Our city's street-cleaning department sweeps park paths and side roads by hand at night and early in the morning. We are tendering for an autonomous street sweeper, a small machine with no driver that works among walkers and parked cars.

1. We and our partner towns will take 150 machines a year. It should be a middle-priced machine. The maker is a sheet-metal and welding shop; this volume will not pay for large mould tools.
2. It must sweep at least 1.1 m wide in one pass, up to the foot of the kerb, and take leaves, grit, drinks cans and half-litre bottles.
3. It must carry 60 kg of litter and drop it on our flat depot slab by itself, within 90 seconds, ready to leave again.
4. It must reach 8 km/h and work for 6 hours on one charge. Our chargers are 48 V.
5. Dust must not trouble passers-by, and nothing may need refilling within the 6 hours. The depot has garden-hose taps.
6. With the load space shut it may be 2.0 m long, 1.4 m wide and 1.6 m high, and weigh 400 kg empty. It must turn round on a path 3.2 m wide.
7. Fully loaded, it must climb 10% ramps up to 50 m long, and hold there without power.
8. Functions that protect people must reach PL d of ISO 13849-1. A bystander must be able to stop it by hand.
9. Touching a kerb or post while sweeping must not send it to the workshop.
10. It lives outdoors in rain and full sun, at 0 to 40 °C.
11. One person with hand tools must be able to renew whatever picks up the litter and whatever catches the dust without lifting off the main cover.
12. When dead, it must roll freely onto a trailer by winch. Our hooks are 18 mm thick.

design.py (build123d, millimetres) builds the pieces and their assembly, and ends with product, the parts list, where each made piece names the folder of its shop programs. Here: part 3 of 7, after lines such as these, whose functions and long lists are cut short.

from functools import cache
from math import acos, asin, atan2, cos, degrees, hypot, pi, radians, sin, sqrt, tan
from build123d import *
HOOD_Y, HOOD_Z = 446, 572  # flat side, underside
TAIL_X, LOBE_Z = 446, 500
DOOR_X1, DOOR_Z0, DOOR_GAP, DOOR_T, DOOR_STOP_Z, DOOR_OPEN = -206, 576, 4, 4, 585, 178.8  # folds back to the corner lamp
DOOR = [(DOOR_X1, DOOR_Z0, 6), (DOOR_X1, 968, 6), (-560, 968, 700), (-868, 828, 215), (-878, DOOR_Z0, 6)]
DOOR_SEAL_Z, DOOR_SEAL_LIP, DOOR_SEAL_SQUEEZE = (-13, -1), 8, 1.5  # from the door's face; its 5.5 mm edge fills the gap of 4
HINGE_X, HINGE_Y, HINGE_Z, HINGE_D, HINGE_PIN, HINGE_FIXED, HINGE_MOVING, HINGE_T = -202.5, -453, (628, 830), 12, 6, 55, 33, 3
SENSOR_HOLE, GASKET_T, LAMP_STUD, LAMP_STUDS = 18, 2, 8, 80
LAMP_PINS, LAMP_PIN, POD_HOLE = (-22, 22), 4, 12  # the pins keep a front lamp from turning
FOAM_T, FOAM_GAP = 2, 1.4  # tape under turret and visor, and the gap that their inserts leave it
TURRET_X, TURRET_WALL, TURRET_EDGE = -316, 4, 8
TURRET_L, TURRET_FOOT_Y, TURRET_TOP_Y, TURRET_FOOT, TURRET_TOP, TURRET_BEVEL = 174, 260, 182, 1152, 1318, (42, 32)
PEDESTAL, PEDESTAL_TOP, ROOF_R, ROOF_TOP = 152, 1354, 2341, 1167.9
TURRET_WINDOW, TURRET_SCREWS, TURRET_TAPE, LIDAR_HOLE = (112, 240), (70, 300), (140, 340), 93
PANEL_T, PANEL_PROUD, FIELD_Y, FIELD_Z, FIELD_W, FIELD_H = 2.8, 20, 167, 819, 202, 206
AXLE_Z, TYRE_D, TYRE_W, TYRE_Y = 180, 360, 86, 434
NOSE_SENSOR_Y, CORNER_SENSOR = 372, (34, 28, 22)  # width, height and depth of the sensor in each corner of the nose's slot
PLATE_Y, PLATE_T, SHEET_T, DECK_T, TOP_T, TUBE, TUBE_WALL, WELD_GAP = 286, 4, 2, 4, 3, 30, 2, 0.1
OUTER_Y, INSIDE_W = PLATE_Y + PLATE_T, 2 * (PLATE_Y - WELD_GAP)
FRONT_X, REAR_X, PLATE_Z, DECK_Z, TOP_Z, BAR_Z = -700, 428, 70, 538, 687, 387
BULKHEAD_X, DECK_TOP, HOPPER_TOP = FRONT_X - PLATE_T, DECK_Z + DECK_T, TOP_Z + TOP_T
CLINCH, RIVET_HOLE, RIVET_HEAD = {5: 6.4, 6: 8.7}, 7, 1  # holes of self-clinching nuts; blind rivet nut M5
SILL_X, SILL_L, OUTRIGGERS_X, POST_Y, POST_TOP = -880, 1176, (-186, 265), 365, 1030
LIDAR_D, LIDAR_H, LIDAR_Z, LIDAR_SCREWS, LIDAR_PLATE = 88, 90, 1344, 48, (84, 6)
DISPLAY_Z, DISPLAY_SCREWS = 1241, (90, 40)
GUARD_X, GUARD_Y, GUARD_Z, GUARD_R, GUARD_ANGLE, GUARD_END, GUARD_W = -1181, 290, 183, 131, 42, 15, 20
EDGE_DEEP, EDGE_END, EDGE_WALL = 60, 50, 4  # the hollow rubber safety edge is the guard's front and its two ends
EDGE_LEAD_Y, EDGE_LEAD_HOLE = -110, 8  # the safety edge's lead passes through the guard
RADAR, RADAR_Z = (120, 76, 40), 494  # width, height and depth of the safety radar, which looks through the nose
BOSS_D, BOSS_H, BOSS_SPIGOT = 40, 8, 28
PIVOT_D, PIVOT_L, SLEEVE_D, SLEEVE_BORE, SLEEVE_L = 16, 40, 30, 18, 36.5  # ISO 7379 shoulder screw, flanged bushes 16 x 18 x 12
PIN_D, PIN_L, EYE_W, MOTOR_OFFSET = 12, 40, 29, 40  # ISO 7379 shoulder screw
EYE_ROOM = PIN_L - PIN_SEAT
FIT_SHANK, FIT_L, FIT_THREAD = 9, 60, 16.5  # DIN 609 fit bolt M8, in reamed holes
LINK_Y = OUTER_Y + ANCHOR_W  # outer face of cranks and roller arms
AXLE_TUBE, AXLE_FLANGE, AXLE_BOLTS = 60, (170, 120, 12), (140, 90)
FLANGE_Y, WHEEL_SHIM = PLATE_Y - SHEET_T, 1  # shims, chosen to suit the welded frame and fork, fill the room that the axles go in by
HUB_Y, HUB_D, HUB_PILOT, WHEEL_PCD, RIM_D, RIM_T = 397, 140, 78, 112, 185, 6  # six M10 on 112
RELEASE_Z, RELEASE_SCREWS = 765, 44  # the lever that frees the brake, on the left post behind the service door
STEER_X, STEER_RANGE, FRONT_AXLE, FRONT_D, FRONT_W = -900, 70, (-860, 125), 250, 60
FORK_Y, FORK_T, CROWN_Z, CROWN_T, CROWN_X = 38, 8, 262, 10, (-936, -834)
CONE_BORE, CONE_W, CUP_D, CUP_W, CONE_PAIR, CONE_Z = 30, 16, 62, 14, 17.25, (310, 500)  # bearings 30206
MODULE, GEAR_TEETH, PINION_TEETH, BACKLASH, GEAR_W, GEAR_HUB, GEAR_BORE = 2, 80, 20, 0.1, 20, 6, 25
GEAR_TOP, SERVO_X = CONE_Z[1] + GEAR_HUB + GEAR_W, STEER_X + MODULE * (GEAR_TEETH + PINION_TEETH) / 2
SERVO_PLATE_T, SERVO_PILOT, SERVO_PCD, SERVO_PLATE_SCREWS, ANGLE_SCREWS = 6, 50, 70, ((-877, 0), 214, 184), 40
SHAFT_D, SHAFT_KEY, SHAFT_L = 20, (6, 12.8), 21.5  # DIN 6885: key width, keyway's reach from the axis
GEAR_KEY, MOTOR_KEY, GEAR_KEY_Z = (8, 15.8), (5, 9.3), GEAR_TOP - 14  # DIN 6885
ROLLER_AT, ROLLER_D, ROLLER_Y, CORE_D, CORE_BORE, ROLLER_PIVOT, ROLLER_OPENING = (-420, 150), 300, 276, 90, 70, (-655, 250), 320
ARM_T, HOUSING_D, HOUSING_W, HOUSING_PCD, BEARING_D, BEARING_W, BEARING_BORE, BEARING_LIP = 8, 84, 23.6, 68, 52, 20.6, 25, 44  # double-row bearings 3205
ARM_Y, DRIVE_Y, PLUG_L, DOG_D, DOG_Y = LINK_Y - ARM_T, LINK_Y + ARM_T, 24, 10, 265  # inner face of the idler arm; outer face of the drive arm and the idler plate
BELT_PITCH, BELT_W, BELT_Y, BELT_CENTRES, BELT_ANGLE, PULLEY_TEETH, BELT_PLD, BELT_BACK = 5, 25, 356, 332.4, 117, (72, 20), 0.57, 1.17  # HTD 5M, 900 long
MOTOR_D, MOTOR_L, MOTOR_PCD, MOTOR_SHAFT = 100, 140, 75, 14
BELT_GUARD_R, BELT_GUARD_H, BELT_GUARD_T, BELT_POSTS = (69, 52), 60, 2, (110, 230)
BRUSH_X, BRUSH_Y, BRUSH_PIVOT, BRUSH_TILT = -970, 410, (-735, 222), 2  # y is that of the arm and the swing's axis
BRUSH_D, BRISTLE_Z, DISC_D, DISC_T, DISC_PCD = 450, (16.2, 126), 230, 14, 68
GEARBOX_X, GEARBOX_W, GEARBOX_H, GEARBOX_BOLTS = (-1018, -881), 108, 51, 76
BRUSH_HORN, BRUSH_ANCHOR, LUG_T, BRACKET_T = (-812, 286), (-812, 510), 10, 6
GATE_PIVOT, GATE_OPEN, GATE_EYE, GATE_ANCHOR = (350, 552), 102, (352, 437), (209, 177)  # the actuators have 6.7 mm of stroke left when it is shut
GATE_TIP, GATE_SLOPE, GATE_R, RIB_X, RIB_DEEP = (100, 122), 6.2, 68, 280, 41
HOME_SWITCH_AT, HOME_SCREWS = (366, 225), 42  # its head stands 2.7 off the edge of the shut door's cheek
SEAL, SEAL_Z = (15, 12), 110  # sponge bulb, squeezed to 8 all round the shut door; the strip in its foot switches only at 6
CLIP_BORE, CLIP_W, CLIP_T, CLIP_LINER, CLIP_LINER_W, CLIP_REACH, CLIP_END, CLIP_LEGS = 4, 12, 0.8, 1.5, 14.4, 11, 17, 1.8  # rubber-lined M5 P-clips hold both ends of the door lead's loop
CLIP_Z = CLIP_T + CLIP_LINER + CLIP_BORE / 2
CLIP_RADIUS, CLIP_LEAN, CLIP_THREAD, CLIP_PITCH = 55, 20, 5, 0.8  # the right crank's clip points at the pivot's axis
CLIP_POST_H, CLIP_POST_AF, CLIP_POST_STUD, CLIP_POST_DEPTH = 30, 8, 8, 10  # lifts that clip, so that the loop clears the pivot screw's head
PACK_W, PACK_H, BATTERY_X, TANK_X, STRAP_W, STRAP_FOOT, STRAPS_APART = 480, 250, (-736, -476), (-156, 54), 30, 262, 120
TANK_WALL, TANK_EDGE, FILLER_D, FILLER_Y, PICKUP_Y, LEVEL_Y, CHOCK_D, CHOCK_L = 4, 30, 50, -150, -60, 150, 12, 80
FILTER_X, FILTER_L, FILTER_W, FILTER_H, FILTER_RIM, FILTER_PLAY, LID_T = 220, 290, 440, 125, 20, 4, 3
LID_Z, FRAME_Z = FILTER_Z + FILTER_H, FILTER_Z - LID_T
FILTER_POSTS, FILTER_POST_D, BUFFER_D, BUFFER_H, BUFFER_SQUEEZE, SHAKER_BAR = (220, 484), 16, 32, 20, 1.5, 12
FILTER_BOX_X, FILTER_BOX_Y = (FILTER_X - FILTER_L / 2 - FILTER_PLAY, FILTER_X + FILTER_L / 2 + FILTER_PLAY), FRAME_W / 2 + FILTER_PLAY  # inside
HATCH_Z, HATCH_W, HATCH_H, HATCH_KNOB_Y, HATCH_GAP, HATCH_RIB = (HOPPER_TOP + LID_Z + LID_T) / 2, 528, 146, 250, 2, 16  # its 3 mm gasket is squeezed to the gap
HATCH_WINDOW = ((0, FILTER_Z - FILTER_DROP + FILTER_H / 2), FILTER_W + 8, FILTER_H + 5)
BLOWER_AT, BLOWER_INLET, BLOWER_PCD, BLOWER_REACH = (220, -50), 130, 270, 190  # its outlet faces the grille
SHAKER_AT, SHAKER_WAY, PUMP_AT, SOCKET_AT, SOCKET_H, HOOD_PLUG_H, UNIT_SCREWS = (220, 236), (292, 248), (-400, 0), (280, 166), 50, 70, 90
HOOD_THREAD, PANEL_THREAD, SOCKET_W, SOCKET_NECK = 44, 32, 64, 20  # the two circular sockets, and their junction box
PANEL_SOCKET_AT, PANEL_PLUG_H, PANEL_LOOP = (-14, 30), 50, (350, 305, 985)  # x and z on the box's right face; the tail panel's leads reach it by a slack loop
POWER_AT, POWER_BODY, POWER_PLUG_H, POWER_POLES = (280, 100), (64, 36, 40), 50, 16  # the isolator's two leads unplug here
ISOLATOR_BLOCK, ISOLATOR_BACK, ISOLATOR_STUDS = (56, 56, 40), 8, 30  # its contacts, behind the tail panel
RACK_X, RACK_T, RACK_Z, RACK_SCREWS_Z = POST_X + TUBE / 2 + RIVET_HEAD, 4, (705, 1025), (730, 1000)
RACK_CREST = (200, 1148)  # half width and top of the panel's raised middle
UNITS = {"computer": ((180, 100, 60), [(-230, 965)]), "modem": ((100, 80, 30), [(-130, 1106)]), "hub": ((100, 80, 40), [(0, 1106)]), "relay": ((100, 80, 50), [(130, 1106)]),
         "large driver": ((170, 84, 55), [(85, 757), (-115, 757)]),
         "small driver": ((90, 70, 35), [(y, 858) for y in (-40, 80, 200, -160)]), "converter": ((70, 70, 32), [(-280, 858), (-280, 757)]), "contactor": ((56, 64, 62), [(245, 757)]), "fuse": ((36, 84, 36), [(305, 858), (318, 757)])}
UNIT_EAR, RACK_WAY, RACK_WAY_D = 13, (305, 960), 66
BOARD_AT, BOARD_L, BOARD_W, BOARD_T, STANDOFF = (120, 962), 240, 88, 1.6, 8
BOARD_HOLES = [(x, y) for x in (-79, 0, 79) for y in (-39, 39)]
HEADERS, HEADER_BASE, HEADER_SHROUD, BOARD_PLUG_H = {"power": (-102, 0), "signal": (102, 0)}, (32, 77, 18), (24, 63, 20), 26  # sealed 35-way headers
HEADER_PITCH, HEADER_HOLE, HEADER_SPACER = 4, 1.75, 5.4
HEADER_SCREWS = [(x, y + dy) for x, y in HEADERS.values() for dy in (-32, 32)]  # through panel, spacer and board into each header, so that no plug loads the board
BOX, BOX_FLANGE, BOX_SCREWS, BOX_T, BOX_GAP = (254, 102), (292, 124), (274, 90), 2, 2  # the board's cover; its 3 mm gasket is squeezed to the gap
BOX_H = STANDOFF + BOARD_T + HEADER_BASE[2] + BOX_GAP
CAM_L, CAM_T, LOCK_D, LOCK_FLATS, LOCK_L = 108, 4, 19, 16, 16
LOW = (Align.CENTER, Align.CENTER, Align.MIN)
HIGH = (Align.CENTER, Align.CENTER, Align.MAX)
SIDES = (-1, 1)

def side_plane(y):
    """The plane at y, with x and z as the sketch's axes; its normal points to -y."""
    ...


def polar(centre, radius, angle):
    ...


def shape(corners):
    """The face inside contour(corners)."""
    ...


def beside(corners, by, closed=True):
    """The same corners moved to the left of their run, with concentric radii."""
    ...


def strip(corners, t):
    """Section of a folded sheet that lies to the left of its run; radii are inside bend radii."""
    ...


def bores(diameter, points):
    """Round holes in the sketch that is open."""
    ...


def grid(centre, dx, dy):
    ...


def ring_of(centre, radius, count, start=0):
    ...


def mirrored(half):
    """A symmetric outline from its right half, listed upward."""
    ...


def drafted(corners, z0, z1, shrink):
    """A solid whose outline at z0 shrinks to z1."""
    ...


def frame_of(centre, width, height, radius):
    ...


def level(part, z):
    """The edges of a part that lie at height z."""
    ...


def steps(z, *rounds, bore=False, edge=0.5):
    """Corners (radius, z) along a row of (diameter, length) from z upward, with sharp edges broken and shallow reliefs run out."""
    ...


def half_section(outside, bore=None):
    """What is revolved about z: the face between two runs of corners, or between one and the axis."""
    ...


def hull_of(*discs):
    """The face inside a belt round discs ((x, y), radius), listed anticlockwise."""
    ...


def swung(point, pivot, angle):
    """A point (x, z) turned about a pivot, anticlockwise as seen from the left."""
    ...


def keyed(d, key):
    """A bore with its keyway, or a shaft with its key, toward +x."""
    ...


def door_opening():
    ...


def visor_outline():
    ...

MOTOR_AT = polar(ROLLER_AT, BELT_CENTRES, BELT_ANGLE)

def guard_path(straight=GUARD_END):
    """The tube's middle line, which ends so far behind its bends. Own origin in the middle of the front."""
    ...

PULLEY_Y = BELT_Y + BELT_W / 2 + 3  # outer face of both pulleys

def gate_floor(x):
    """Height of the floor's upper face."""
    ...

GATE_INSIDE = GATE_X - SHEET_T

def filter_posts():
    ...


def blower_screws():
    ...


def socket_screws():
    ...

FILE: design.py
def make_filter_lid():
    """Top and front of the filter's box; own z is 0 under its top."""
    (x0, x1), foot = FILTER_BOX_X, HOPPER_TOP - LID_Z
    with BuildPart() as lid:
        extrude(Plane.XZ * strip([(x0, foot), (x0, 0, LID_T), (x1, 0)], LID_T), amount=FILTER_BOX_Y + SHEET_T, both=True)
        with BuildSketch():
            for d, points in ((BLOWER_INLET, [BLOWER_AT]), (CLINCH[6], blower_screws() + socket_screws()), (FILTER_POST_D + 3, filter_posts()), (POD_HOLE, [SHAKER_WAY])):
                with Locations(*points):
                    Circle(d / 2)
        extrude(amount=LID_T, mode=Mode.SUBTRACT)
    return lid.part


def make_filter_cheek():
    """An end of the filter's box."""
    front, back, top = FILTER_BOX_X[0] + WELD_GAP, FILTER_BOX_X[1], LID_Z - WELD_GAP
    with BuildPart() as cheek:
        with BuildSketch():
            add(shape([(back, HOPPER_TOP), (back, top), (front, top, LID_T), (front, HOPPER_TOP)]))
        extrude(amount=SHEET_T)
    return cheek.part


def hatch_knobs():
    return [(s * HATCH_KNOB_Y, HATCH_Z) for s in SIDES]


def make_hatch_frame():
    """The back of the filter's box. Own x and y are the product's y and z, as in the hatch and its gasket."""
    with BuildPart() as frame:
        with BuildSketch():
            add(shape(frame_of((0, HATCH_Z), 2 * (FILTER_BOX_Y + SHEET_T), LID_Z + LID_T - HOPPER_TOP, 0)))
            add(shape(frame_of(*HATCH_WINDOW, 3)), mode=Mode.SUBTRACT)
            bores(CLINCH[5], hatch_knobs())
        extrude(amount=LID_T)
    return frame.part


def make_filter_hatch():
    with BuildPart() as hatch:
        with BuildSketch():
            add(shape(frame_of((0, HATCH_Z), HATCH_W, HATCH_H, 10)))
            bores(6, hatch_knobs())
        extrude(amount=SHEET_T)
    return hatch.part


def make_hatch_rib():
    """Keeps the hatch flat between its knobs, and is its handle."""
    with BuildPart() as rib:
        with BuildSketch():
            add(shape(mirrored([(HATCH_KNOB_Y - 20, 0), (HATCH_KNOB_Y - 30, HATCH_RIB, 6)])))
        extrude(amount=LID_T)
    return rib.part


def make_hatch_gasket():
    with BuildPart() as gasket:
        with BuildSketch():
            add(shape(frame_of((0, HATCH_Z), HATCH_WINDOW[1] + 20, HATCH_H, 6)))
            add(shape(frame_of(*HATCH_WINDOW, 3)), mode=Mode.SUBTRACT)
        extrude(amount=HATCH_GAP + 1)
    return gasket.part


def unit_screws():
    return [at for (width, _, _), places in UNITS.values() for place in places for at in ring_of(place, (width + UNIT_EAR) / 2, 2)]


def standoffs(holes=BOARD_HOLES):
    return [(BOARD_AT[0] - x, BOARD_AT[1] + y) for x, y in holes]


def rack_screws():
    return [(s * POST_Y, z) for s in SIDES for z in RACK_SCREWS_Z]


def make_electrics_panel():
    """Own x and y are the product's y and z."""
    with BuildPart() as panel:
        with BuildSketch():
            add(shape(mirrored([(POST_Y + TUBE / 2, RACK_Z[0], 6), (POST_Y + TUBE / 2, RACK_Z[1], 6), (RACK_CREST[0], RACK_Z[1], 20), (*RACK_CREST, 20)])))
            bores(RACK_WAY_D, [RACK_WAY])
            bores(6, rack_screws())
            bores(CLINCH[5], unit_screws() + grid(BOARD_AT, *BOX_SCREWS))
            bores(4.2, standoffs())
            bores(HEADER_SPACER, standoffs(HEADER_SCREWS))
        extrude(amount=RACK_T)
    return panel.part


def board_cover_body(wall):
    """Own z is the distance from the electrics panel; with wall, the room under it."""
    brim, top = BOX_GAP + BOX_T - wall, BOX_H + BOX_T - wall
    with BuildPart() as body:
        with Locations((0, 0, brim)):
            Box(BOX_FLANGE[0] + 40, BOX_FLANGE[1] + 40, 20, align=HIGH)
        add(drafted(beside(frame_of((0, 0), *BOX, 8), wall - BOX_T), brim, top, (top - brim) * tan(radians(5))))
        fillet(level(body.part, top), 5 - wall)
        fillet([e for e in level(body.part, brim) if abs(e.center().X) < BOX_FLANGE[0] / 2 and abs(e.center().Y) < BOX_FLANGE[1] / 2], 1 + wall)
    return body.part


def header_openings():
    return [frame_of(at, HEADER_SHROUD[0] + 1, HEADER_SHROUD[1] + 1, 4) for at in HEADERS.values()]


def make_board_cover():
    """Shuts the vehicle board in; it seals on the panel and on the two headers' gaskets."""
    with BuildPart() as cover:
        with BuildSketch():
            Rectangle(*BOX_FLANGE)
            bores(5.5, grid((0, 0), *BOX_SCREWS))
            add([shape(opening) for opening in header_openings()], mode=Mode.SUBTRACT)
        extrude(amount=BOX_H + 2 * BOX_T)
        add(board_cover_body(0), mode=Mode.INTERSECT)
        add(board_cover_body(BOX_T), mode=Mode.SUBTRACT)
    return cover.part


def make_board_gasket():
    with BuildPart() as gasket:
        with BuildSketch():
            RectangleRounded(*BOX_FLANGE, 3)
            RectangleRounded(BOX[0] + 6, BOX[1] + 6, 10, mode=Mode.SUBTRACT)
            bores(5.5, grid((0, 0), *BOX_SCREWS))
        extrude(amount=BOX_GAP + 1)
    return gasket.part


def make_header_gasket():
    with BuildPart() as gasket:
        with BuildSketch():
            RectangleRounded(*HEADER_BASE[:2], 5)
            RectangleRounded(*HEADER_SHROUD[:2], 3.5, mode=Mode.SUBTRACT)
        extrude(amount=BOX_GAP + 1)
    return gasket.part


def header_pins(name):
    """Three rows of 12, 11 and 12 pins; the first faces the board's middle, and each is listed from the top."""
    x, y = HEADERS[name]
    return [[(x + HEADER_PITCH * (row - 1) * (1 if x > 0 else -1), y + HEADER_PITCH * (5.5 - row % 2 / 2 - k)) for k in range(12 - row % 2)] for row in range(3)]


def make_vehicle_board():
    with BuildPart() as board:
        with BuildSketch():
            Rectangle(BOARD_L, BOARD_W)
            bores(3.2, BOARD_HOLES + HEADER_SCREWS)
            bores(HEADER_HOLE, [at for name in HEADERS for row in header_pins(name) for at in row])
        extrude(amount=BOARD_T)
    return board.part


# ---------------------------------------------------------------- fasteners and bearings
def hexagon(across, z, height):
    with BuildPart() as prism:
        with BuildSketch(Plane.XY.offset(z)):
            RegularPolygon(across / 2, 6, major_radius=False)
        extrude(amount=height)
    return prism.part


def make_hex_bolt(d, length):
    """ISO 4017."""
    across, height = {6: (10, 4), 8: (13, 5.3), 10: (16, 6.4)}[d]
    with BuildPart() as bolt:
        Cylinder(d / 2, length, align=HIGH)
        add(hexagon(across, 0, height))
    return bolt.part


def make_fit_bolt():
    """DIN 609."""
    with BuildPart() as bolt:
        add(make_hex_bolt(8, FIT_L))
        Cylinder(FIT_SHANK / 2, FIT_L - FIT_THREAD, align=HIGH)
    return bolt.part


def make_cap_screw(d, length):
    """ISO 4762."""
    head, key = {3: (5.5, 2.5), 4: (7, 3), 5: (8.5, 4), 6: (10, 5), 8: (13, 6)}[d]
    with BuildPart() as screw:
        Cylinder(d / 2, length, align=HIGH)
        Cylinder(head / 2, d, align=LOW)
        add(hexagon(key, d / 2, d), mode=Mode.SUBTRACT)
    return screw.part


def make_button_screw(d, length):
    """ISO 7380."""
    head, key = {3: (5.7, 2), 5: (9.5, 3), 6: (10.5, 4), 8: (14, 5)}[d]
    with BuildPart() as screw:
        revolve(half_section([(d / 2, -length), (d / 2, 0), (head / 2, 0), (head / 2, 0.2 * d, 0), (0.4 * head, 0.42 * d), (0.28 * head, 0.55 * d)]))
        add(hexagon(key, 0.2 * d, d), mode=Mode.SUBTRACT)
    return screw.part


def make_tapping_screw(d, length):
    head = 1.9 * d
    with BuildPart() as screw:
        revolve(half_section([(0.1 * d, -length), (d / 2, 0.8 * d - length), (d / 2, 0), (head / 2, 0), (head / 2, 0.48 * d), (0.33 * head, 0.83 * d)]))
        with Locations(*(Location((0, 0, 0.83 * d), (0, 0, a)) for a in (0, 90))):
            Box(0.55 * head, 0.2 * d, d, mode=Mode.SUBTRACT)
    return screw.part


def make_ring(bore, d, height, z=0):
    """Washers, inserts, standoffs, seals and bearing rings."""
    with BuildPart() as ring:
        with BuildSketch(Plane.XY.offset(z)):
            Circle(d / 2)
            Circle(bore / 2, mode=Mode.SUBTRACT)
        extrude(amount=height)
    return ring.part


def make_nut(d, across, height):
    with BuildPart() as nut:
        add(hexagon(across, 0, height))
        Cylinder(d / 2, height, align=LOW, mode=Mode.SUBTRACT)
    return nut.part


def make_clinch_nut(d):
    body, height = {5: (8.7, 2), 6: (11, 4)}[d]
    with BuildPart() as nut:
        revolve(half_section(steps(-0.9, (CLINCH[d], 0.9), (body, height), edge=0), steps(-0.9, (d, height + 0.9), edge=0)))
    return nut.part


def make_rivet_nut():
    """M5 with a flat head, drawn before it is set."""
    with BuildPart() as nut:
        revolve(half_section(steps(-12, (RIVET_HOLE, 12), (10, RIVET_HEAD), edge=0), steps(-12, (5, 5.5), (5.6, 6.5 + RIVET_HEAD), edge=0)))
    return nut.part


def make_belt_post():
    with BuildPart() as post:
        Cylinder(3, 10, align=HIGH)
        add(hexagon(10, 0, BELT_GUARD_H))
        with Locations((0, 0, BELT_GUARD_H)):
            Cylinder(3, 14, align=HIGH, mode=Mode.SUBTRACT)
    return post.part


def make_spring_post(height, stud):
    """A spring's eye lies in its groove, so high over the hexagon's face."""
    with BuildPart() as post:
        revolve(half_section(steps(-stud, (8, stud), (10, height - 1.6), (7, 3.2), (10, 3), edge=0)))
        add(hexagon(13, 0, 6))
    return post.part


def make_pull_spring(d, wire, length, far_eye):
    """As fitted, along z from the middle of one post to that of the other; far_eye is that eye's plane."""
    with BuildPart() as spring:
        add(make_ring(d - 2 * wire, d, length - 18, 9))
        for plane, z, way in ((Plane.XZ, 2, 1), (far_eye, length - 2, -1)):
            with BuildSketch(plane):
                with Locations((0, z)):
                    Circle(5.5 + wire)
                with Locations((0, z + way * 4)):
                    Rectangle(d - 2, 8)
                bores(11, [(0, z)])
            extrude(amount=wire / 2, both=True)
    return spring.part


def make_ball_stud(gap):
    """Its base, on z = 0, is bonded to a lower side; its ball snaps through the socket in a tab that lies gap away."""
    neck, ball = gap - 2, gap + PLATE_T + 2
    with BuildPart() as stud:
        revolve(half_section([(8, 0), (8, 1.5), (4.5, 1.5), (4.5, neck), (3, neck), (3, ball), (4, ball + 1.5), (4, ball + 3), (2, ball + 6)]))
    return stud.part


def make_spring_pin(d, length):
    """ISO 8752, as it sits in its hole."""
    with BuildPart() as pin:
        revolve(half_section(steps(0, (d, length), edge=1), steps(0, (d - 4, length), edge=0)))
        with Locations((d / 2, 0, 0)):
            Box(d, 1.2, length, align=LOW, mode=Mode.SUBTRACT)
    return pin.part


def make_dowel(d, length):
    with BuildPart() as dowel:
        revolve(half_section(steps(0, (d, length), edge=d / 10 if d < length else 0.15)))
    return dowel.part


SHOULDER_THREAD = {PIVOT_D: (12, 1.75, 4, 18), PIN_D: (10, 1.5, 3, 16)}  # thread, pitch, neck, length


def make_shoulder_screw(d, length):
    """ISO 7379; the origin is the shoulder's end."""
    (thread, pitch, neck, tail), (head, height) = SHOULDER_THREAD[d], {PIVOT_D: (24, 10), PIN_D: (18, 8)}[d]
    with BuildPart() as screw:
        revolve(half_section(steps(-tail, (thread, tail - neck), (thread - 1.4 * pitch, neck), (d - 0.03, length), (head, height), edge=0)))
        add(hexagon(d / 2, length + height / 2, height), mode=Mode.SUBTRACT)
    return screw.part


def make_pivot_bush():
    with BuildPart() as bush:
        revolve(half_section(steps(-11, (SLEEVE_BORE + 0.08, 11), (24, 1), edge=0), steps(-11, (PIVOT_D + 0.05, 12), edge=0)))
    return bush.part


def make_bearing_cone():
    """Inner ring and rollers of a 30206, with its back on z = 0."""
    with BuildPart() as cone:
        revolve(half_section([(20, 0), (20, 2), (28.4, 3.3), (25.1, CONE_W)], steps(0, (CONE_BORE, CONE_W), edge=0)))
    return cone.part


def make_bearing_cup():
    with BuildPart() as cup:
        revolve(half_section(steps(CONE_PAIR - CUP_W, (CUP_D, CUP_W)), [(28.45, CONE_PAIR - CUP_W), (24.81, CONE_PAIR)]))
    return cup.part


def ball_row(play):
    """Where the two rings of a 3205 meet: the balls are drawn with the inner one, and the seals with the outer."""
    return steps(0, (33.6 + play, 3.5 - play / 2), (46 + play, BEARING_W - 7 + play), (33.6 + play, 3.5 - play / 2), edge=0)


def make_roller_bearing_inner():
    with BuildPart() as ring:
        revolve(half_section(ball_row(0), steps(0, (BEARING_BORE, BEARING_W), edge=0)))
    return ring.part


def make_roller_bearing_outer():
    with BuildPart() as ring:
        revolve(half_section(steps(0, (BEARING_D, BEARING_W), edge=0), ball_row(0.08)))
    return ring.part


def make_key():
    """DIN 6885 A 8 x 7 x 20, standing along z in a 25 mm shaft."""
    with BuildPart() as key:
        with BuildSketch(Plane((GEAR_BORE / 2 - 4, 0, 0), x_dir=(0, 0, 1), z_dir=(1, 0, 0))):
            SlotOverall(20, GEAR_KEY[0])
        extrude(amount=7)
    return key.part


def make_grommet(hole, wall, bore=None):
    """Its bead goes through the wall, which begins at z = 0."""
    with BuildPart() as grommet:
        revolve(half_section(steps(-2, (hole + min(4, hole / 10), 2), (hole, wall), (hole + 4, 2)), steps(-2, (bore or hole - 6, wall + 4), bore=True)))
    return grommet.part


def door_seal(*corners):
    """What lies within these corners of a profile that is stuck behind the service door's edge, and presses into the hood's opening. Own z points out of the door."""
    with BuildPart() as seal:
        for inside, top in ((-0.2, DOOR_SEAL_Z[1]), (DOOR_SEAL_LIP, -DOOR_T)):
            with BuildSketch(Plane.XY.offset(DOOR_SEAL_Z[0])):
                add(shape(beside(door_opening(), -DOOR_SEAL_SQUEEZE)))
                add(shape(beside([(*c[:2], max(c[2], inside + 2)) for c in DOOR], inside)), mode=Mode.SUBTRACT)
                add(shape(corners), mode=Mode.INTERSECT)
            extrude(amount=top - DOOR_SEAL_Z[0])
    return seal.part


HINGE_L = HINGE_FIXED + HINGE_MOVING + 2


def make_door_seal():
    """From the door's lower front corner over its top to the upper hinge."""
    foot, end = DOOR_STOP_Z + 10, HINGE_Z[1] + HINGE_L
    return door_seal((-900, foot), (-400, foot), (-400, end), (-180, end), (-180, 1000), (-900, 1000))


def make_hinge_seal():
    """Between the two hinges."""
    return door_seal((-400, HINGE_Z[0] + HINGE_L), (-180, HINGE_Z[0] + HINGE_L), (-180, HINGE_Z[1] - 1), (-400, HINGE_Z[1] - 1))


def make_lead_sleeve():
    """Lines both walls of the guard."""
    with BuildPart() as sleeve:
        revolve(half_section(steps(0.5 - GUARD_W, (EDGE_LEAD_HOLE + 0.2, GUARD_W - 0.5), (12, 2)), steps(0.5 - GUARD_W, (4.6, GUARD_W + 1.5), edge=0)))
    return sleeve.part


def make_clip_post():
    with BuildPart() as post:
        Cylinder(0.59 * CLIP_POST_AF, CLIP_POST_H, align=LOW)
        chamfer(post.edges().filter_by(GeomType.CIRCLE), 0.08 * CLIP_POST_AF)
        with BuildSketch():
            RegularPolygon(CLIP_POST_AF / 2, 6, major_radius=False, rotation=30)
        extrude(amount=CLIP_POST_H, mode=Mode.INTERSECT)
        with Locations((0, 0, CLIP_POST_H)):
            Cylinder(CLIP_THREAD / 2, CLIP_POST_DEPTH, align=HIGH, mode=Mode.SUBTRACT)
        Cylinder(CLIP_THREAD / 2 - 0.65 * CLIP_PITCH, 1.5 * CLIP_PITCH, align=HIGH)  # undercut
        with Locations((0, 0, -1.5 * CLIP_PITCH)):
            Cylinder(CLIP_THREAD / 2, CLIP_POST_STUD - 1.5 * CLIP_PITCH, align=HIGH)
        chamfer(post.edges().group_by(Axis.Z)[0], 0.6 * CLIP_PITCH)
    return post.part


def make_clip_band():
    """Its lower leg lies on z = 0; the lead runs along y, and the screw stands at +x."""
    loop, bend, upper = CLIP_Z - CLIP_T / 2, 1.5 + CLIP_T / 2, CLIP_LEGS - CLIP_T / 2
    fall = degrees(asin((CLIP_Z - upper - bend) / (loop + bend)))
    knee = polar((0, CLIP_Z), loop + bend, -fall)
    with BuildPart() as band:
        with BuildLine(Plane.XZ) as path:
            Line((CLIP_END, CLIP_T / 2), (0, CLIP_T / 2))
            CenterArc((0, CLIP_Z), loop, -90, -270 - fall)
            CenterArc(knee, bend, 180 - fall, 90 + fall)
            Line((knee[0], upper), (CLIP_END, upper))
        with BuildSketch(Plane.YZ.offset(CLIP_END)):
            Rectangle(CLIP_W, CLIP_T, align=(Align.CENTER, Align.MIN))
        sweep(path=path.line)
        with Locations((CLIP_REACH, 0)):
            Cylinder(5.3 / 2, CLIP_LEGS, align=LOW, mode=Mode.SUBTRACT)
        fillet(band.edges().filter_by(Axis.Z).group_by(Axis.X)[-1], 0.4 * CLIP_W)
    return band.part


def make_clip_liner():
    """A rubber channel that grips the band's edges."""
    with BuildPart() as liner:
        with BuildSketch(Plane.YZ) as channel:
            with Locations((0, CLIP_LINER / 2)):
                Rectangle(CLIP_LINER_W, CLIP_LINER + 2 * CLIP_T)
            with Locations((0, CLIP_T / 2)):
                Rectangle(CLIP_W + 0.1, CLIP_T + 0.1, mode=Mode.SUBTRACT)
            Rectangle(CLIP_W - 4, CLIP_T, align=(Align.CENTER, Align.MAX), mode=Mode.SUBTRACT)
        extrude(amount=3.2)
        revolve(channel.sketch, Axis((0, 0, CLIP_Z), (0, 1, 0)), 268)
        split(bisect_by=Plane.XY)
    return liner.part


def make_edge_seal():
    """Lies on the tail door's inside, where a side plate's edge meets it."""
    run = [(GATE_TIP[0] + 2, gate_floor(GATE_TIP[0] + 2)), (GATE_INSIDE, gate_floor(GATE_INSIDE), GATE_R - SEAL[1]), (GATE_INSIDE, BAR_Z + (TUBE - SEAL[0]) / 2 - 0.5)]
    with BuildPart() as tape:
        extrude(strip(run, SEAL[1]), amount=SEAL[0] / 2, both=True)
    return tape.part


def make_turret_tape():
    """Runs round the mast's way and the four screws."""
    with BuildPart() as tape:
        with BuildSketch(Plane.XY.offset(TURRET_FOOT)):
            add(shape(frame_of((TURRET_X, 0), *TURRET_TAPE, 24)))
            add(shape(beside(frame_of((TURRET_X, 0), *TURRET_TAPE, 24), 10)), mode=Mode.SUBTRACT)
        extrude(amount=30)
        with Locations(Location((TURRET_X, 0, ROOF_TOP - ROOF_R), (0, 90, 0))):
            Cylinder(ROOF_R + FOAM_T, TURRET_L, mode=Mode.INTERSECT, rotation=(0, 0, 90))
            Cylinder(ROOF_R, TURRET_L, mode=Mode.SUBTRACT, rotation=(0, 0, 90))
    return tape.part


def make_visor_tape():
    with BuildPart() as tape:
        with BuildSketch():
            add(shape([(*c[:2], 14) for c in beside(visor_outline(), 11.5)]))
            add(shape([(*c[:2], 8) for c in beside(visor_outline(), 17.5)]), mode=Mode.SUBTRACT)
        extrude(amount=FOAM_T)
    return tape.part


def make_plug(hole, head, height, wall):
    """A soft plug whose bead snaps behind the wall."""
    with BuildPart() as plug:
        revolve(half_section([(hole / 2 - 0.5, -wall - 5), (hole * 0.53, -wall - 1.2), (hole * 0.505, -wall - 0.8), (hole * 0.505, 0), (head / 2, 0), (head / 2, height, height / 3), (head / 8, height)]))
    return plug.part


def make_star_knob(size, d, length):
    """DIN 6336, with a stud."""
    k = size / 40
    with BuildPart() as knob:
        revolve(half_section([(d / 2, -length), (d / 2, 0), (8 * k, 0), (8 * k, 12 * k), (20 * k, 15 * k), (20 * k, 23 * k, 3 * k), (10 * k, 25 * k)]))
        with Locations(*((*at, 10 * k) for at in ring_of((0, 0), 23 * k, 7))):
            Cylinder(6.5 * k, size, align=LOW, mode=Mode.SUBTRACT)
    return knob.part


# ---------------------------------------------------------------- wheels, motors and brushes
def make_transaxle():
    """Own z is the axle, own y points up."""
    motor, (length, height, t) = (-100, 70), AXLE_FLANGE
    with BuildPart() as case:
        Cylinder(AXLE_TUBE / 2, 2 * (HUB_Y - 27))
        extrude(Pos(0, 0, -20) * hull_of(((0, 0), 75), (motor, 66)), amount=80, dir=(0, 0, 1))
        with Locations((*motor, -20)):
            Cylinder(62, 180, align=HIGH)
            Cylinder(50, 225, align=HIGH)  # brake
        with Locations((motor[0] - 20, motor[1] + 60, -150)):
            Box(40, 24, 60)  # terminals
        with Locations((motor[0] + 5, motor[1] + 65, -230)):
            Box(14, 50, 6)  # the brake's release arm
        with BuildSketch(Plane.XY.offset(FLANGE_Y - t), Plane.XY.offset(-FLANGE_Y)):
            RectangleRounded(length, height, 15)
            bores(10, grid((0, 0), *AXLE_BOLTS))
        extrude(amount=t)
        with Locations(*((0, 0, s * (HUB_Y - 27)) for s in SIDES)):
            Cylinder(17.55, 2 * 60, mode=Mode.SUBTRACT)
    return case.part


def make_brake_release():
    """A lever that latches past centre, with the cable's stop and a switch in its body."""
    with BuildPart() as release:
        with BuildSketch():
            RectangleRounded(26, RELEASE_SCREWS + 16, 5)
            bores(5.5, ring_of((0, 0), RELEASE_SCREWS / 2, 2, 90))
        extrude(amount=3)
        Box(24, 26, 30, align=LOW)
        with BuildSketch(Plane.XY.offset(30)):
            with Locations((-28, 0)):
                SlotOverall(76, 16)
        extrude(amount=6)
    return release.part


def make_wheel_hub():
    """Own z is the distance from the product's middle."""
    with BuildPart() as hub:
        revolve(half_section(steps(HUB_Y - 86, (35, 59.2), (56, 14.8), (HUB_D, 12), (HUB_PILOT, 16), (46, 3), (20, 16), edge=1)))
        add(hexagon(32, HUB_Y + 19, 12))
        with Locations(*((*at, HUB_Y) for at in ring_of((0, 0), WHEEL_PCD / 2, 6, 30))):
            Cylinder(5, 12, align=HIGH, mode=Mode.SUBTRACT)
    return hub.part


def make_rim():
    r, inner, outer = RIM_D / 2, TYRE_Y - TYRE_W + 3, TYRE_Y - 3
    with BuildPart() as rim:
        revolve(Plane.XZ * shape([(HUB_PILOT / 2 + 0.2, HUB_Y), (r - 3, HUB_Y), (r - 1, inner), (r + 3, inner), (r + 3, outer), (r, outer, 1), (r - 5, HUB_Y + RIM_T, 8), (HUB_PILOT / 2 + 0.2, HUB_Y + RIM_T)]))
        with Locations(*((*at, HUB_Y) for at in ring_of((0, 0), WHEEL_PCD / 2, 6, 30))):
            Cylinder(5.5, RIM_T, align=LOW, mode=Mode.SUBTRACT)
    return rim.part


def make_tyre():
    r, bead, inner = TYRE_D / 2, RIM_D / 2 + 3, TYRE_Y - TYRE_W
    grooves = [c for k in (-1, 0, 1) for y in [TYRE_Y - TYRE_W / 2 + 18 * k] for c in ((r, y - 2), (r - 4, y - 1.2), (r - 4, y + 1.2), (r, y + 2))]
    with BuildPart() as tyre:
        revolve(Plane.XZ * shape([(bead, inner + 3), (bead + 8, inner, 10), (r, inner, 12), *grooves, (r, TYRE_Y, 12), (bead + 8, TYRE_Y, 10), (bead, TYRE_Y - 3)]))
    return tyre.part


def make_front_wheel():
    r, w, hub = FRONT_D / 2, FRONT_W / 2, FORK_Y - 3
    half = [(26, hub), (38, hub), (42, 8, 6), (92, 8, 6), (96, w), (r, w, 8)]
    with BuildPart() as wheel:
        revolve(Plane.XZ * shape(half + [(c[0], -c[1], *c[2:]) for c in half[::-1]]))
        with Locations(*ring_of((0, 0), 68, 5)):
            Cylinder(12, FRONT_W, mode=Mode.SUBTRACT)
        with Locations(*((0, 0, s * w) for s in SIDES)):  # grooves in the tread's shoulders
            with PolarLocations(r, 24):
                Box(16, 4, 36, mode=Mode.SUBTRACT)
    return wheel.part


def make_front_bearings():
    half = FORK_Y - WHEEL_SHIM
    with BuildPart() as bearings:
        revolve(half_section(steps(-half, (33, 3), (51.9, 2 * half - 6), (33, 3), edge=0), steps(-half, (25, 2 * half), edge=0)))
    return bearings.part


def make_output_shaft(drop):
    """A gearmotor's keyed shaft; its shoulder lies drop under the mounting face."""
    with BuildPart() as shaft:
        revolve(half_section(steps(-drop - SHAFT_L, (SHAFT_D - 0.02, SHAFT_L), (25, drop + 20))))
        with Locations((SHAFT_D / 2, 0, -drop - SHAFT_L / 2)):
            Box(5, SHAFT_KEY[0] - 0.02, SHAFT_L - 4)
        with Locations((0, 0, -drop - SHAFT_L)):
            Cylinder(4, 19, align=LOW, mode=Mode.SUBTRACT)
    return shaft.part


def make_steering_servo():
    with BuildPart() as servo:
        with BuildSketch():
            RectangleRounded(72, 72, 12)
        extrude(amount=28)
        Cylinder(34, 80, align=LOW)
        with BuildSketch(Plane.XY.offset(80)):
            RectangleRounded(60, 60, 7)
        extrude(amount=120)
        with Locations((0, 36, 170)):
            Box(24, 14, 30)  # plug
        add(make_ring(25.1, SERVO_PILOT, 4, -4))
        Cylinder(12.55, 20.1, align=LOW, mode=Mode.SUBTRACT)
        with Locations(*ring_of((0, 0), SERVO_PCD / 2, 4, 45)):
            Cylinder(3, 12, align=LOW, mode=Mode.SUBTRACT)
    return servo.part


def make_angle_sensor():
    with BuildPart() as sensor:
        with BuildSketch():
            SlotCenterToCenter(ANGLE_SCREWS, 14)
            bores(5.5, ring_of((0, 0), ANGLE_SCREWS / 2, 2))
        extrude(amount=3)
        revolve(half_section(steps(-8, (SENSOR_HOLE, 8), (28, 16))))
    return sensor.part


def make_brush_gearbox():
    with BuildPart() as box:
        with BuildSketch():
            add(shape(frame_of((sum(GEARBOX_X) / 2 - BRUSH_X, 0), GEARBOX_X[1] - GEARBOX_X[0], GEARBOX_W, 5)))
        extrude(amount=GEARBOX_H)
        add(make_ring(25.1, SERVO_PILOT, 4, -4))
        Cylinder(12.55, 20.1, align=LOW, mode=Mode.SUBTRACT)
        with GridLocations(GEARBOX_BOLTS, GEARBOX_BOLTS, 2, 2):
            Cylinder(4, 16, align=LOW, mode=Mode.SUBTRACT)
    return box.part


def make_brush_motor():
    with BuildPart() as motor:
        with BuildSketch(Plane.XY.offset(GEARBOX_H)):
            with Locations((10, 0)):
                Rectangle(90, 86)
            chamfer(vertices(), 9)
        extrude(amount=44)
        fillet(level(motor.part, GEARBOX_H + 44), 3)
        with Locations(*((x, s * 43, GEARBOX_H) for x in (26, 38) for s in SIDES)):
            Box(5, 6, 44, align=LOW, mode=Mode.SUBTRACT)
        with Locations((63, 0, GEARBOX_H)):
            Box(18, 50, 32, align=LOW)  # plug
    return motor.part


def make_brush_disc():
    with BuildPart() as disc:
        revolve(Plane.XZ * shape([(20, 0), (DISC_D / 2, 0), (DISC_D / 2, 5, 2), (DISC_D / 2 - 30, DISC_T, 20), (20, DISC_T)]))
        with BuildSketch(*(Plane.XZ.rotated((0, 0, 45 * k)) for k in range(8))):  # ribs
            add(shape([(46, 4), (DISC_D / 2 - 6, 4), (DISC_D / 2 - 6, 8), (60, DISC_T + 10), (46, DISC_T + 10)]))
        extrude(amount=2, both=True)
        with Locations(*ring_of((0, 0), DISC_PCD / 2, 3, 60)):
            Cylinder(4.5, DISC_T, align=LOW, mode=Mode.SUBTRACT)
    return disc.part


def make_bristles():
    drop = BRISTLE_Z[0] - BRISTLE_Z[1]
    with BuildPart() as bristles:
        revolve(Plane.XZ * shape([(DISC_D / 2 - 2, 0), (DISC_D / 2 - 26, 0), (BRUSH_D / 2 - 40, drop), (BRUSH_D / 2, drop)]))
    return bristles.part


def make_roller_brush():
    with BuildPart() as roller:
        with BuildSketch():
            with PolarLocations(0, 3):
                Rectangle(ROLLER_D, 16)
            Circle(ROLLER_D / 2 - 0.2, mode=Mode.INTERSECT)
            Circle(CORE_D / 2)
            Circle(CORE_BORE / 2, mode=Mode.SUBTRACT)
        extrude(amount=ROLLER_Y, both=True)
        with Locations(*((0, 0, s * ROLLER_Y) for s in SIDES)):  # drive slots
            Box(DOG_D + 0.3, CORE_D, 2 * (ROLLER_Y - DOG_Y + DOG_D), mode=Mode.SUBTRACT)
    return roller.part


def make_roller_motor():
    """The flange is on z = 0."""
    with BuildPart() as motor:
        revolve(half_section(steps(-MOTOR_L, (MOTOR_D - 16, 22), (MOTOR_D - 4, MOTOR_L - 36), (MOTOR_D, 14), edge=1)))
        Cylinder(8.55, 30.1, align=HIGH, mode=Mode.SUBTRACT)
        with Locations(*ring_of((0, 0), MOTOR_PCD / 2, 4, BELT_ANGLE + 45)):
            Cylinder(3, 12, align=HIGH, mode=Mode.SUBTRACT)
    return motor.part


def make_roller_motor_shaft():
    end = PULLEY_Y - LINK_Y - 0.5
    with BuildPart() as shaft:
        revolve(half_section(steps(-30, (17, end - BELT_W + 24.5), (MOTOR_SHAFT - 0.02, BELT_W + 5.5))))
        with Locations((MOTOR_SHAFT / 2, 0, BELT_Y - LINK_Y)):
            Box(4, MOTOR_KEY[0] - 0.02, 22)
        with Locations((0, 0, end)):
            Cylinder(2.5, 14, align=HIGH, mode=Mode.SUBTRACT)
    return shaft.part


def pulley_radius(teeth):
    return teeth * BELT_PITCH / (2 * pi) - BELT_PLD


def pulley(teeth, rounds, bore, key):
    """Own z is the distance from the product's middle; rounds are its hub or flanges as (diameter, z, length)."""
    with BuildPart() as wheel:
        with BuildSketch(Plane.XY.offset(PULLEY_Y)):
            Circle(pulley_radius(teeth))
            bores(3.2, ring_of((0, 0), pulley_radius(teeth) - 0.6, teeth))
        extrude(amount=-BELT_W - 6)
        for d, z, length in rounds:
            with Locations((0, 0, z)):
                Cylinder(d / 2, length, align=LOW)
        extrude(keyed(bore, key), amount=PULLEY_Y, mode=Mode.SUBTRACT)
    return wheel.part


def make_roller_pulley():
    return pulley(PULLEY_TEETH[0], [(33, LINK_Y, 20)], BEARING_BORE, GEAR_KEY)


def make_motor_pulley():
    return pulley(PULLEY_TEETH[1], [(36, z, 2) for z in (PULLEY_Y - BELT_W - 6, PULLEY_Y - 2)], MOTOR_SHAFT, MOTOR_KEY)


def make_belt():
    """Teeth."""
    run = lambda out: hull_of(*((at, pulley_radius(teeth) + out) for at, teeth in zip((ROLLER_AT, MOTOR_AT), PULLEY_TEETH)))
    with BuildPart() as belt:
        extrude(run(BELT_PLD + BELT_BACK) - run(0), amount=BELT_W / 2, both=True)
    return belt.part


def eye(length):
    """An actuator's eye about y, with its neck toward +z."""
    with BuildPart() as lug:
        with BuildSketch(Plane.XZ):
            Circle(12)
            Rectangle(20, length, align=(Align.CENTER, Align.MIN))
            Circle(PIN_D / 2 + 0.03, mode=Mode.SUBTRACT)
        extrude(amount=EYE_W / 2, both=True)
    return lug.part

def make_actuator(closed):
    """The rear eye is the origin, the rod points to +z and the motor lies at +x."""
    with BuildPart() as case:
        add(eye(24))
        with BuildSketch(Plane.XY.offset(24)):
            with Locations((MOTOR_OFFSET / 2, 0)):
                SlotCenterToCenter(MOTOR_OFFSET, 40)
        extrude(amount=34)
        with BuildSketch(Plane.XY.offset(58)):
            RectangleRounded(34, EYE_W - 1, 10)
        extrude(amount=closed - 14 - 58)
        with Locations((MOTOR_OFFSET, 0, 58)):
            Cylinder(19, 76, align=LOW)
        with Locations((0, 0, 26)):
            Cylinder(10.05, closed, align=LOW, mode=Mode.SUBTRACT)
    return case.part


def make_actuator_rod(closed):
    """The front eye is the origin."""
    with BuildPart() as rod:
        with Locations((0, 0, -8)):
            Cylinder(10, closed - 36, align=HIGH)
        add(eye(12), rotation=(180, 0, 0))
    return rod.part


def make_blower():
    """Scroll, outlet with its finger guard, and motor; the inlet is underneath."""
    def scroll(wall):
        with BuildSketch() as section:
            Circle(120 - wall)
            add(shape([(0, wall - 120), (BLOWER_REACH + wall, wall - 120), (BLOWER_REACH + wall, -40 - wall), (0, -40 - wall)]))
        return section.sketch

    with BuildPart() as blower:
        extrude(scroll(0), amount=90)
        with BuildSketch():
            with PolarLocations(BLOWER_PCD / 2 - 10, 3, 30):
                SlotOverall(40, 20)
            bores(6.6, ring_of((0, 0), BLOWER_PCD / 2, 3, 30))
        extrude(amount=3)
        extrude(Pos(0, 0, 3) * scroll(3), amount=84, mode=Mode.SUBTRACT)
        Cylinder(BLOWER_INLET / 2, 3, align=LOW, mode=Mode.SUBTRACT)
        with Locations((BLOWER_REACH - 2, -80, 2)):
            with GridLocations(0, 9.5, 1, 7):
                Box(2, 1.5, 86, align=LOW)
        with Locations((0, 0, 90)):
            Cylinder(45, 70, align=LOW)
            Cylinder(6.05, 60, mode=Mode.SUBTRACT)
    return blower.part


def make_impeller():
    with BuildPart() as impeller:
        with BuildSketch(Plane.XY.offset(8)):
            with PolarLocations(75, 9):
                Rectangle(52, 2, rotation=55)
        extrude(amount=70)
        revolve(half_section(steps(78, (190, 3), (30, 5.9), (12, 33), edge=0)))
    return impeller.part


def make_filter():
    with BuildPart() as panel:
        Box(FILTER_L, FILTER_W, FILTER_H, align=LOW)
        with BuildSketch(Plane.XY.offset(FILTER_H - 20)):
            Rectangle(FILTER_L - 2 * FILTER_RIM, FILTER_W - 2 * FILTER_RIM)
        extrude(amount=20, mode=Mode.SUBTRACT)
        with GridLocations(0, 20, 1, 19):  # pleats
            Box(FILTER_L - 2 * FILTER_RIM, 8, FILTER_H - 25, align=LOW, mode=Mode.SUBTRACT)
    return panel.part


def unit_foot():
    with BuildSketch() as foot:
        RectangleRounded(UNIT_SCREWS + 20, 50, 8)
        bores(6.6, ring_of((0, 0), UNIT_SCREWS / 2, 2))
    return foot.sketch


def make_pump(d=60, length=150):
    with BuildPart() as pump:
        extrude(unit_foot(), amount=4)
        with Locations(Location((0, 0, d / 2 + 2), (90, 0, 0))):
            Cylinder(d / 2, length)
        with Locations((0, length / 2 - 15, 0)):
            Box(d + 4, 34, d + 4, align=LOW)
    return pump.part


def make_shaker(d=50, length=70):
    with BuildPart() as shaker:
        extrude(unit_foot(), amount=4)
        with Locations(Location((0, 0, d / 2 + 2), (0, 90, 0))):
            Cylinder(d / 2, length)
    return shaker.part


# ---------------------------------------------------------------- electrics, sensors and small fittings
TERMINALS_Y, BATTERY_CAN_Y = (-190, 190), -135


def make_battery():
    with BuildPart() as battery:
        with BuildSketch():
            RectangleRounded(BATTERY_X[1] - BATTERY_X[0], PACK_W, 10)
        extrude(amount=PACK_H)
        with Locations(*((0, y, PACK_H) for y in TERMINALS_Y)):
            Cylinder(12, 16, align=LOW)
        with Locations((0, BATTERY_CAN_Y, PACK_H)):
            Cylinder(7.5, 16, align=LOW)  # M12 socket of the management board
        with Locations(Location((0, -PACK_W / 2, 160), (90, 0, 0))):
            Cylinder(22, 26, align=LOW)  # charge socket under its cap
    return battery.part


def make_unit(kind):
    """A boxed unit of the electrics panel: base with two ears, and slots in its face."""
    (width, height, depth), _ = UNITS[kind]
    with BuildPart() as unit:
        with BuildSketch():
            RectangleRounded(width + 2 * UNIT_EAR, 30, 4)
            bores(5.5, ring_of((0, 0), (width + UNIT_EAR) / 2, 2))
        extrude(amount=3)
        with BuildSketch():
            RectangleRounded(width, height, 4)
        extrude(amount=depth)
        with Locations((0, 0, depth)):
            with GridLocations(14, 0, width // 18, 1):
                Box(6, height / 2, 8, mode=Mode.SUBTRACT)
    return unit.part


def latch(play):
    """Where a board plug sits in its header, with the two barbs that hold it."""
    (width, length, height), floor = HEADER_SHROUD, HEADER_BASE[2] + 2
    with BuildPart() as room:
        with Locations((0, 0, floor)):
            Box(width - 4 + play, length - 4 + play, height - 2, align=LOW)
        with Locations((0, 0, floor + height - 8)):
            Box(width - 3 + play, 10 + play, 3 + play)
    return room.part


def make_board_header():
    with BuildPart() as header:
        with BuildSketch():
            RectangleRounded(*HEADER_BASE[:2], 5)
        extrude(amount=HEADER_BASE[2])
        with BuildSketch():
            RectangleRounded(*HEADER_SHROUD[:2], 3.5)
        extrude(amount=HEADER_BASE[2] + HEADER_SHROUD[2])
        add(latch(0.1), mode=Mode.SUBTRACT)
        with Locations(*((0, y) for _, y in HEADER_SCREWS[:2])):
            Cylinder(1.5, 10, align=LOW, mode=Mode.SUBTRACT)
    return header.part


def make_board_plug():
    with BuildPart() as plug:
        add(latch(0))
        with BuildSketch(Plane.XY.offset(HEADER_BASE[2] + HEADER_SHROUD[2])):
            RectangleRounded(HEADER_SHROUD[0] + 4, HEADER_SHROUD[1] + 4, 4)
        extrude(amount=BOARD_PLUG_H)
    return plug.part


PANEL_SOCKET = Plane((PANEL_SOCKET_AT[0], SOCKET_W / 2, PANEL_SOCKET_AT[1]), x_dir=(1, 0, 0), z_dir=(0, 1, 0))


def make_hood_socket():
    """A junction box with two circular sockets: the hood's on top, and the tail panel's on its right."""
    with BuildPart() as socket:
        extrude(unit_foot(), amount=4)
        with BuildSketch():
            RectangleRounded(SOCKET_W, SOCKET_W, 6)
        extrude(amount=SOCKET_H)
        Cylinder(HOOD_THREAD / 2, SOCKET_H + SOCKET_NECK, align=LOW)
        with Locations(PANEL_SOCKET):
            Cylinder(PANEL_THREAD / 2, 2 * SOCKET_NECK)
    return socket.part


def make_round_plug(thread, height):
    """Own z is 0 on the socket's box."""
    with BuildPart() as plug:
        revolve(half_section(steps(2, (thread + 8, 24), (thread + 2, height - 26), edge=1)))
        Cylinder(thread / 2, SOCKET_NECK, align=LOW, mode=Mode.SUBTRACT)
    return plug.part


def power_nose(play):
    """Where the power plug sits in its socket, with the two barbs that hold it."""
    length, width, height = POWER_BODY
    with BuildPart() as room:
        with Locations((0, 0, height)):
            Box(length - 16 + play, width - 4 + play, 22, align=HIGH)
        with Locations((0, 0, height - 8)):
            Box(10 + play, width - 3 + play, 3 + play)
    return room.part


def make_power_socket():
    with BuildPart() as socket:
        extrude(unit_foot(), amount=4)
        with BuildSketch():
            RectangleRounded(*POWER_BODY[:2], 4)
        extrude(amount=POWER_BODY[2])
        add(power_nose(0.1), mode=Mode.SUBTRACT)
    return socket.part


def make_power_plug():
    length, width, height = POWER_BODY
    with BuildPart() as plug:
        add(power_nose(0))
        with BuildSketch(Plane.XY.offset(height)):
            RectangleRounded(length - 8, width, 6)
        extrude(amount=POWER_PLUG_H)
    return plug.part


def make_radar():
    width, height, depth = RADAR
    with BuildPart() as radar:
        with BuildSketch():
            RectangleRounded(width, height, 10)
        extrude(amount=depth)
        fillet(level(radar.part, depth), 6)
        with BuildSketch():
            RectangleRounded(width + 2 * UNIT_EAR, 30, 4)
            bores(5.5, ring_of((0, 0), (width + UNIT_EAR) / 2, 2))
        extrude(amount=3)
    return radar.part


def make_lidar():
    with BuildPart() as lidar:
        revolve(half_section([(LIDAR_D / 2, 0), (LIDAR_D / 2, 16), (LIDAR_D / 2 - 1, 16), (LIDAR_D / 2 - 1, LIDAR_H - 12), (LIDAR_D / 2, LIDAR_H - 12), (LIDAR_D / 2, LIDAR_H, 4), (LIDAR_D / 4, LIDAR_H)]))
        with GridLocations(LIDAR_SCREWS, LIDAR_SCREWS, 2, 2):
            Cylinder(2, 9, align=LOW, mode=Mode.SUBTRACT)
    return lidar.part


def make_display():
    with BuildPart() as display:
        with BuildSketch():
            RectangleRounded(200, 104, 6)
        extrude(amount=34)
        with GridLocations(*DISPLAY_SCREWS, 2, 2):
            Cylinder(2.5, 12, align=LOW, mode=Mode.SUBTRACT)
    return display.part


def make_round_fitting(d, height, stem=SENSOR_HOLE, length=24, lens=0):
    """Sensors, cameras, lamps and buttons: a rounded head on a stem that goes through the skin."""
    with BuildPart() as fitting:
        revolve(half_section([(stem / 2, -length), (stem / 2, 0), (d / 2, 0), (d / 2, height, min(height / 3, 6)), *([(lens / 2 + 1, height), (lens / 2, height - 1)] if lens else [(d / 8, height)])]))
    return fitting.part


def make_corner_sensor():
    width, height, depth = CORNER_SENSOR
    with BuildPart() as sensor:
        with BuildSketch():
            RectangleRounded(width, height, 3)
        extrude(amount=depth)
        fillet(level(sensor.part, depth), 2)
        Cylinder(SENSOR_HOLE / 2, 24, align=HIGH)
    return sensor.part


def make_bar_lamp(length, width, height, studs, stud):
    with BuildPart() as lamp:
        with BuildSketch():
            RectangleRounded(length, width, 0.4 * width)
        extrude(amount=height)
        fillet(level(lamp.part, height), height / 3)
        with Locations(*((x, 0) for x in studs)):
            Cylinder(stud / 2, 7 if stud == LAMP_STUD else 20, align=HIGH)
    return lamp.part


def make_front_lamp():
    with BuildPart() as lamp:
        add(make_bar_lamp(88, 40, 6, (0,), SENSOR_HOLE))
        with Locations(*((u, 0) for u in LAMP_PINS)):
            Cylinder(LAMP_PIN / 2, 5, align=HIGH)
    return lamp.part


def control_key():
    """Lies in the tail panel's notch."""
    return Pos(-1.4, 10, -PANEL_T + 0.3) * Solid.make_box(2.8, 2, PANEL_T - 0.3)


def make_stop_button():
    with BuildPart() as button:
        revolve(half_section([(11, -47), (11, 0), (14.75, 0), (14.75, 11), (9, 11), (9, 20), (20, 22), (20, 35, 5), (6, 39)]))
        add(control_key())
    return button.part


def isolator_latch(play):
    """The two catches by which the contact block holds on the isolator's stem."""
    with BuildPart() as catches:
        with Locations(*((a * 11.5, 0, -ISOLATOR_BACK - 6) for a in SIDES)):
            Box(2 + play, 6 + play, 3 + play)
    return catches.part


def make_isolator():
    with BuildPart() as switch:
        with BuildSketch():
            RectangleRounded(70, 70, 6)
        extrude(amount=22)
        fillet(level(switch.part, 22), 3)
        with Locations((0, 0, 22)):
            Cylinder(22, 4, align=LOW)
            Box(12, 44, 16, align=LOW)
        Cylinder(11, ISOLATOR_BACK + 12, align=HIGH)
        add(control_key())
        add(isolator_latch(0.1), mode=Mode.SUBTRACT)
    return switch.part


def make_isolator_block():
    """Latches on the isolator's stem behind its nut; two M8 studs stand on its top, under boots."""
    width, height, depth = ISOLATOR_BLOCK
    with BuildPart() as block:
        with BuildSketch(Plane.XY.offset(-ISOLATOR_BACK)):
            RectangleRounded(width, height, 5)
        extrude(amount=-depth)
        with Locations(*(Location((a * ISOLATOR_STUDS / 2, height / 2, -ISOLATOR_BACK - depth / 2), (-90, 0, 0)) for a in SIDES)):
            Cylinder(11, 20, align=LOW)
        Cylinder(11, ISOLATOR_BACK + 12, align=HIGH, mode=Mode.SUBTRACT)
        add(isolator_latch(0))
    return block.part


def make_home_switch():
    with BuildPart() as switch:
        revolve(half_section(steps(0, (HOME_SCREWS + 14, 3), (26, 13), (16, 10))))
        with Locations(*ring_of((0, 0), HOME_SCREWS / 2, 2)):
            Cylinder(2.75, 3, align=LOW, mode=Mode.SUBTRACT)
    return switch.part


def make_safety_edge():
    """Runs along the guard and past its ends."""
    path, back, front = guard_path(EDGE_END), -GUARD_W / 2, -GUARD_W / 2 - EDGE_DEEP
    section = [(-TUBE / 2, back, 2), (-TUBE / 2, front, 12), (TUBE / 2, front, 12), (TUBE / 2, back, 2)]
    with BuildPart() as edge:
        with BuildSketch(Plane(path @ 0, x_dir=(0, 0, 1), z_dir=path % 0)) as profile:
            add(shape(section))
            add(shape(beside([(*c[:2], max(c[2], EDGE_WALL + 2)) for c in section], EDGE_WALL)), mode=Mode.SUBTRACT)
        sweep(profile.sketch, path)
    return edge.part


def make_nozzle():
    with BuildPart() as nozzle:
        revolve(half_section(steps(-24, (7, 12), (10, 12), (9, 18), edge=0), steps(-24, (2, 42), edge=0)))
        add(make_nut(2, 17, 8))
    return nozzle.part


def tank_fitting(gap, *below):
    """Corners of a tube that hangs in the tank from a snap-in plug, and ends gap over the floor; below are the rounds at its lower end."""
    start = TANK_WALL + gap - PACK_H
    return steps(start, *below, (8, -9 - start - sum(length for _, length in below)), (SENSOR_HOLE + 2, 3.5), (SENSOR_HOLE + 0.6, 5.5), (28, 4), (8, 14), edge=0)


def make_pickup():
    outside = tank_fitting(3)
    with BuildPart() as pickup:
        revolve(half_section(outside, [(2.5, outside[0][1]), (2.5, outside[-1][1])]))
    return pickup.part


def make_level_switch():
    with BuildPart() as switch:
        revolve(half_section(tank_fitting(4, (12, 2), (16, 24))))
    return switch.part


def make_strainer():
    """Its clear bowl unscrews upward; its cock drains it, and the tank by the primed hose, through the hollow stem."""
    with BuildPart() as strainer:
        revolve(half_section(steps(-12, (SENSOR_HOLE, 12), (36, 30), (32, 40))))
        with Locations(*(Location((0, 0, 20), turn) for turn in ((0, 90, 0), (-90, 0, 0)))):
            Cylinder(3.5, 34, align=LOW)  # barbs
        with Locations((-24, 0, 16)):
            Box(16, 6, 22)  # cock
    return strainer.part


def make_fill_coupling():
    with BuildPart() as coupling:
        revolve(half_section(steps(-12, (SENSOR_HOLE, 12), (26, 26), (16, 8), (13, 4), (16, 10))))
        with Locations(Location((0, 0, 14), (0, 90, 0))):
            Cylinder(4.5, 30, align=LOW)  # barb
    return coupling.part


def make_lock_barrel():
    with BuildPart() as barrel:
        revolve(half_section([(LOCK_D / 2, -LOCK_L), (LOCK_D / 2, 0), (17, 0), (16, 3)], steps(-LOCK_L, (13.1, LOCK_L + 3), edge=0)))
        with GridLocations(LOCK_FLATS + 4, 0, 2, 1):
            Box(4, LOCK_D, LOCK_L, align=HIGH, mode=Mode.SUBTRACT)
    return barrel.part


def make_lock_plug():
    with BuildPart() as plug:
        revolve(half_section(steps(-LOCK_L - 0.2, (16, 0.1), (13, LOCK_L + 3.2), (15, 1), edge=0)))
        with Locations((0, 0, -LOCK_L - 0.2)):
            Box(8, 8, CAM_T - 0.2, align=HIGH)
            Cylinder(2.5, 16, mode=Mode.SUBTRACT)
        with Locations((0, 0, 4.1)):
            Box(2.2, 8, 16, mode=Mode.SUBTRACT)
    return plug.part

# ---------------------------------------------------------------- places
def beam(side, y, t):
    """For a plate of the side view whose inner face is y from the middle."""
    return side_plane(side * y + (t if side > 0 else 0)).location


def outward(side, at, y):
    return Plane((at[0], side * y, at[1]), x_dir=(1, 0, 0), z_dir=(0, side, 0)).location


def inward(side, at, y):
    return outward(-side, at, -y)


def rearward(x, at=(0, 0)):
    return Plane((x, *at), x_dir=(0, 1, 0), z_dir=(1, 0, 0)).location


def forward(x, at=(0, 0)):
    return Plane((x, *at), x_dir=(0, -1, 0), z_dir=(-1, 0, 0)).location


def downward(at, z):
    return Location((*at, z), (180, 0, 0))


def lying(start, way):
    """For a tube or bar that runs level from start."""
    return Plane(start, x_dir=(0, 0, 1), z_dir=way).location


def turned(pivot, angle):
    """A turn about a pivot across the product, anticlockwise as seen from the left."""
    return Pos(pivot[0], 0, pivot[1]) * Rot(0, -angle, 0) * Pos(-pivot[0], 0, -pivot[1])


def strut(base, tip, y, motor_side):
    """Places of an actuator's case and rod."""
    way = Vector(tip[0] - base[0], 0, tip[1] - base[1]).normalized()
    return [Plane((x, y, z), x_dir=Vector(way.Z, 0, -way.X) * motor_side, z_dir=way).location for x, z in (base, tip)]


if __name__ == "__main__":
    gate, tilt, across, tail = turned(GATE_PIVOT, GATE_OPEN), turned(BRUSH_PIVOT, BRUSH_TILT), side_plane(0).location, rearward(TAIL_X + 0.1)
    gate_eye, brush_horn, axle = swung(GATE_EYE, GATE_PIVOT, GATE_OPEN), swung(BRUSH_HORN, BRUSH_PIVOT, BRUSH_TILT), (0, AXLE_Z)
    sill_z, sleeve_y, eye_y = HOOD_Z - TUBE / 2, OUTER_Y + BOSS_H + PIVOT_L / 2, LINK_Y + EYE_ROOM / 2
    brush_eye_y = BRUSH_Y - ARM_T / 2 - 2 - EYE_W / 2
    lug_y = brush_eye_y - EYE_ROOM / 2 - LUG_T
    servo_z, pinion_z, hub_z = DECK_TOP + SERVO_PLATE_T, GEAR_TOP - GEAR_W - 1, BRISTLE_Z[1] + DISC_T
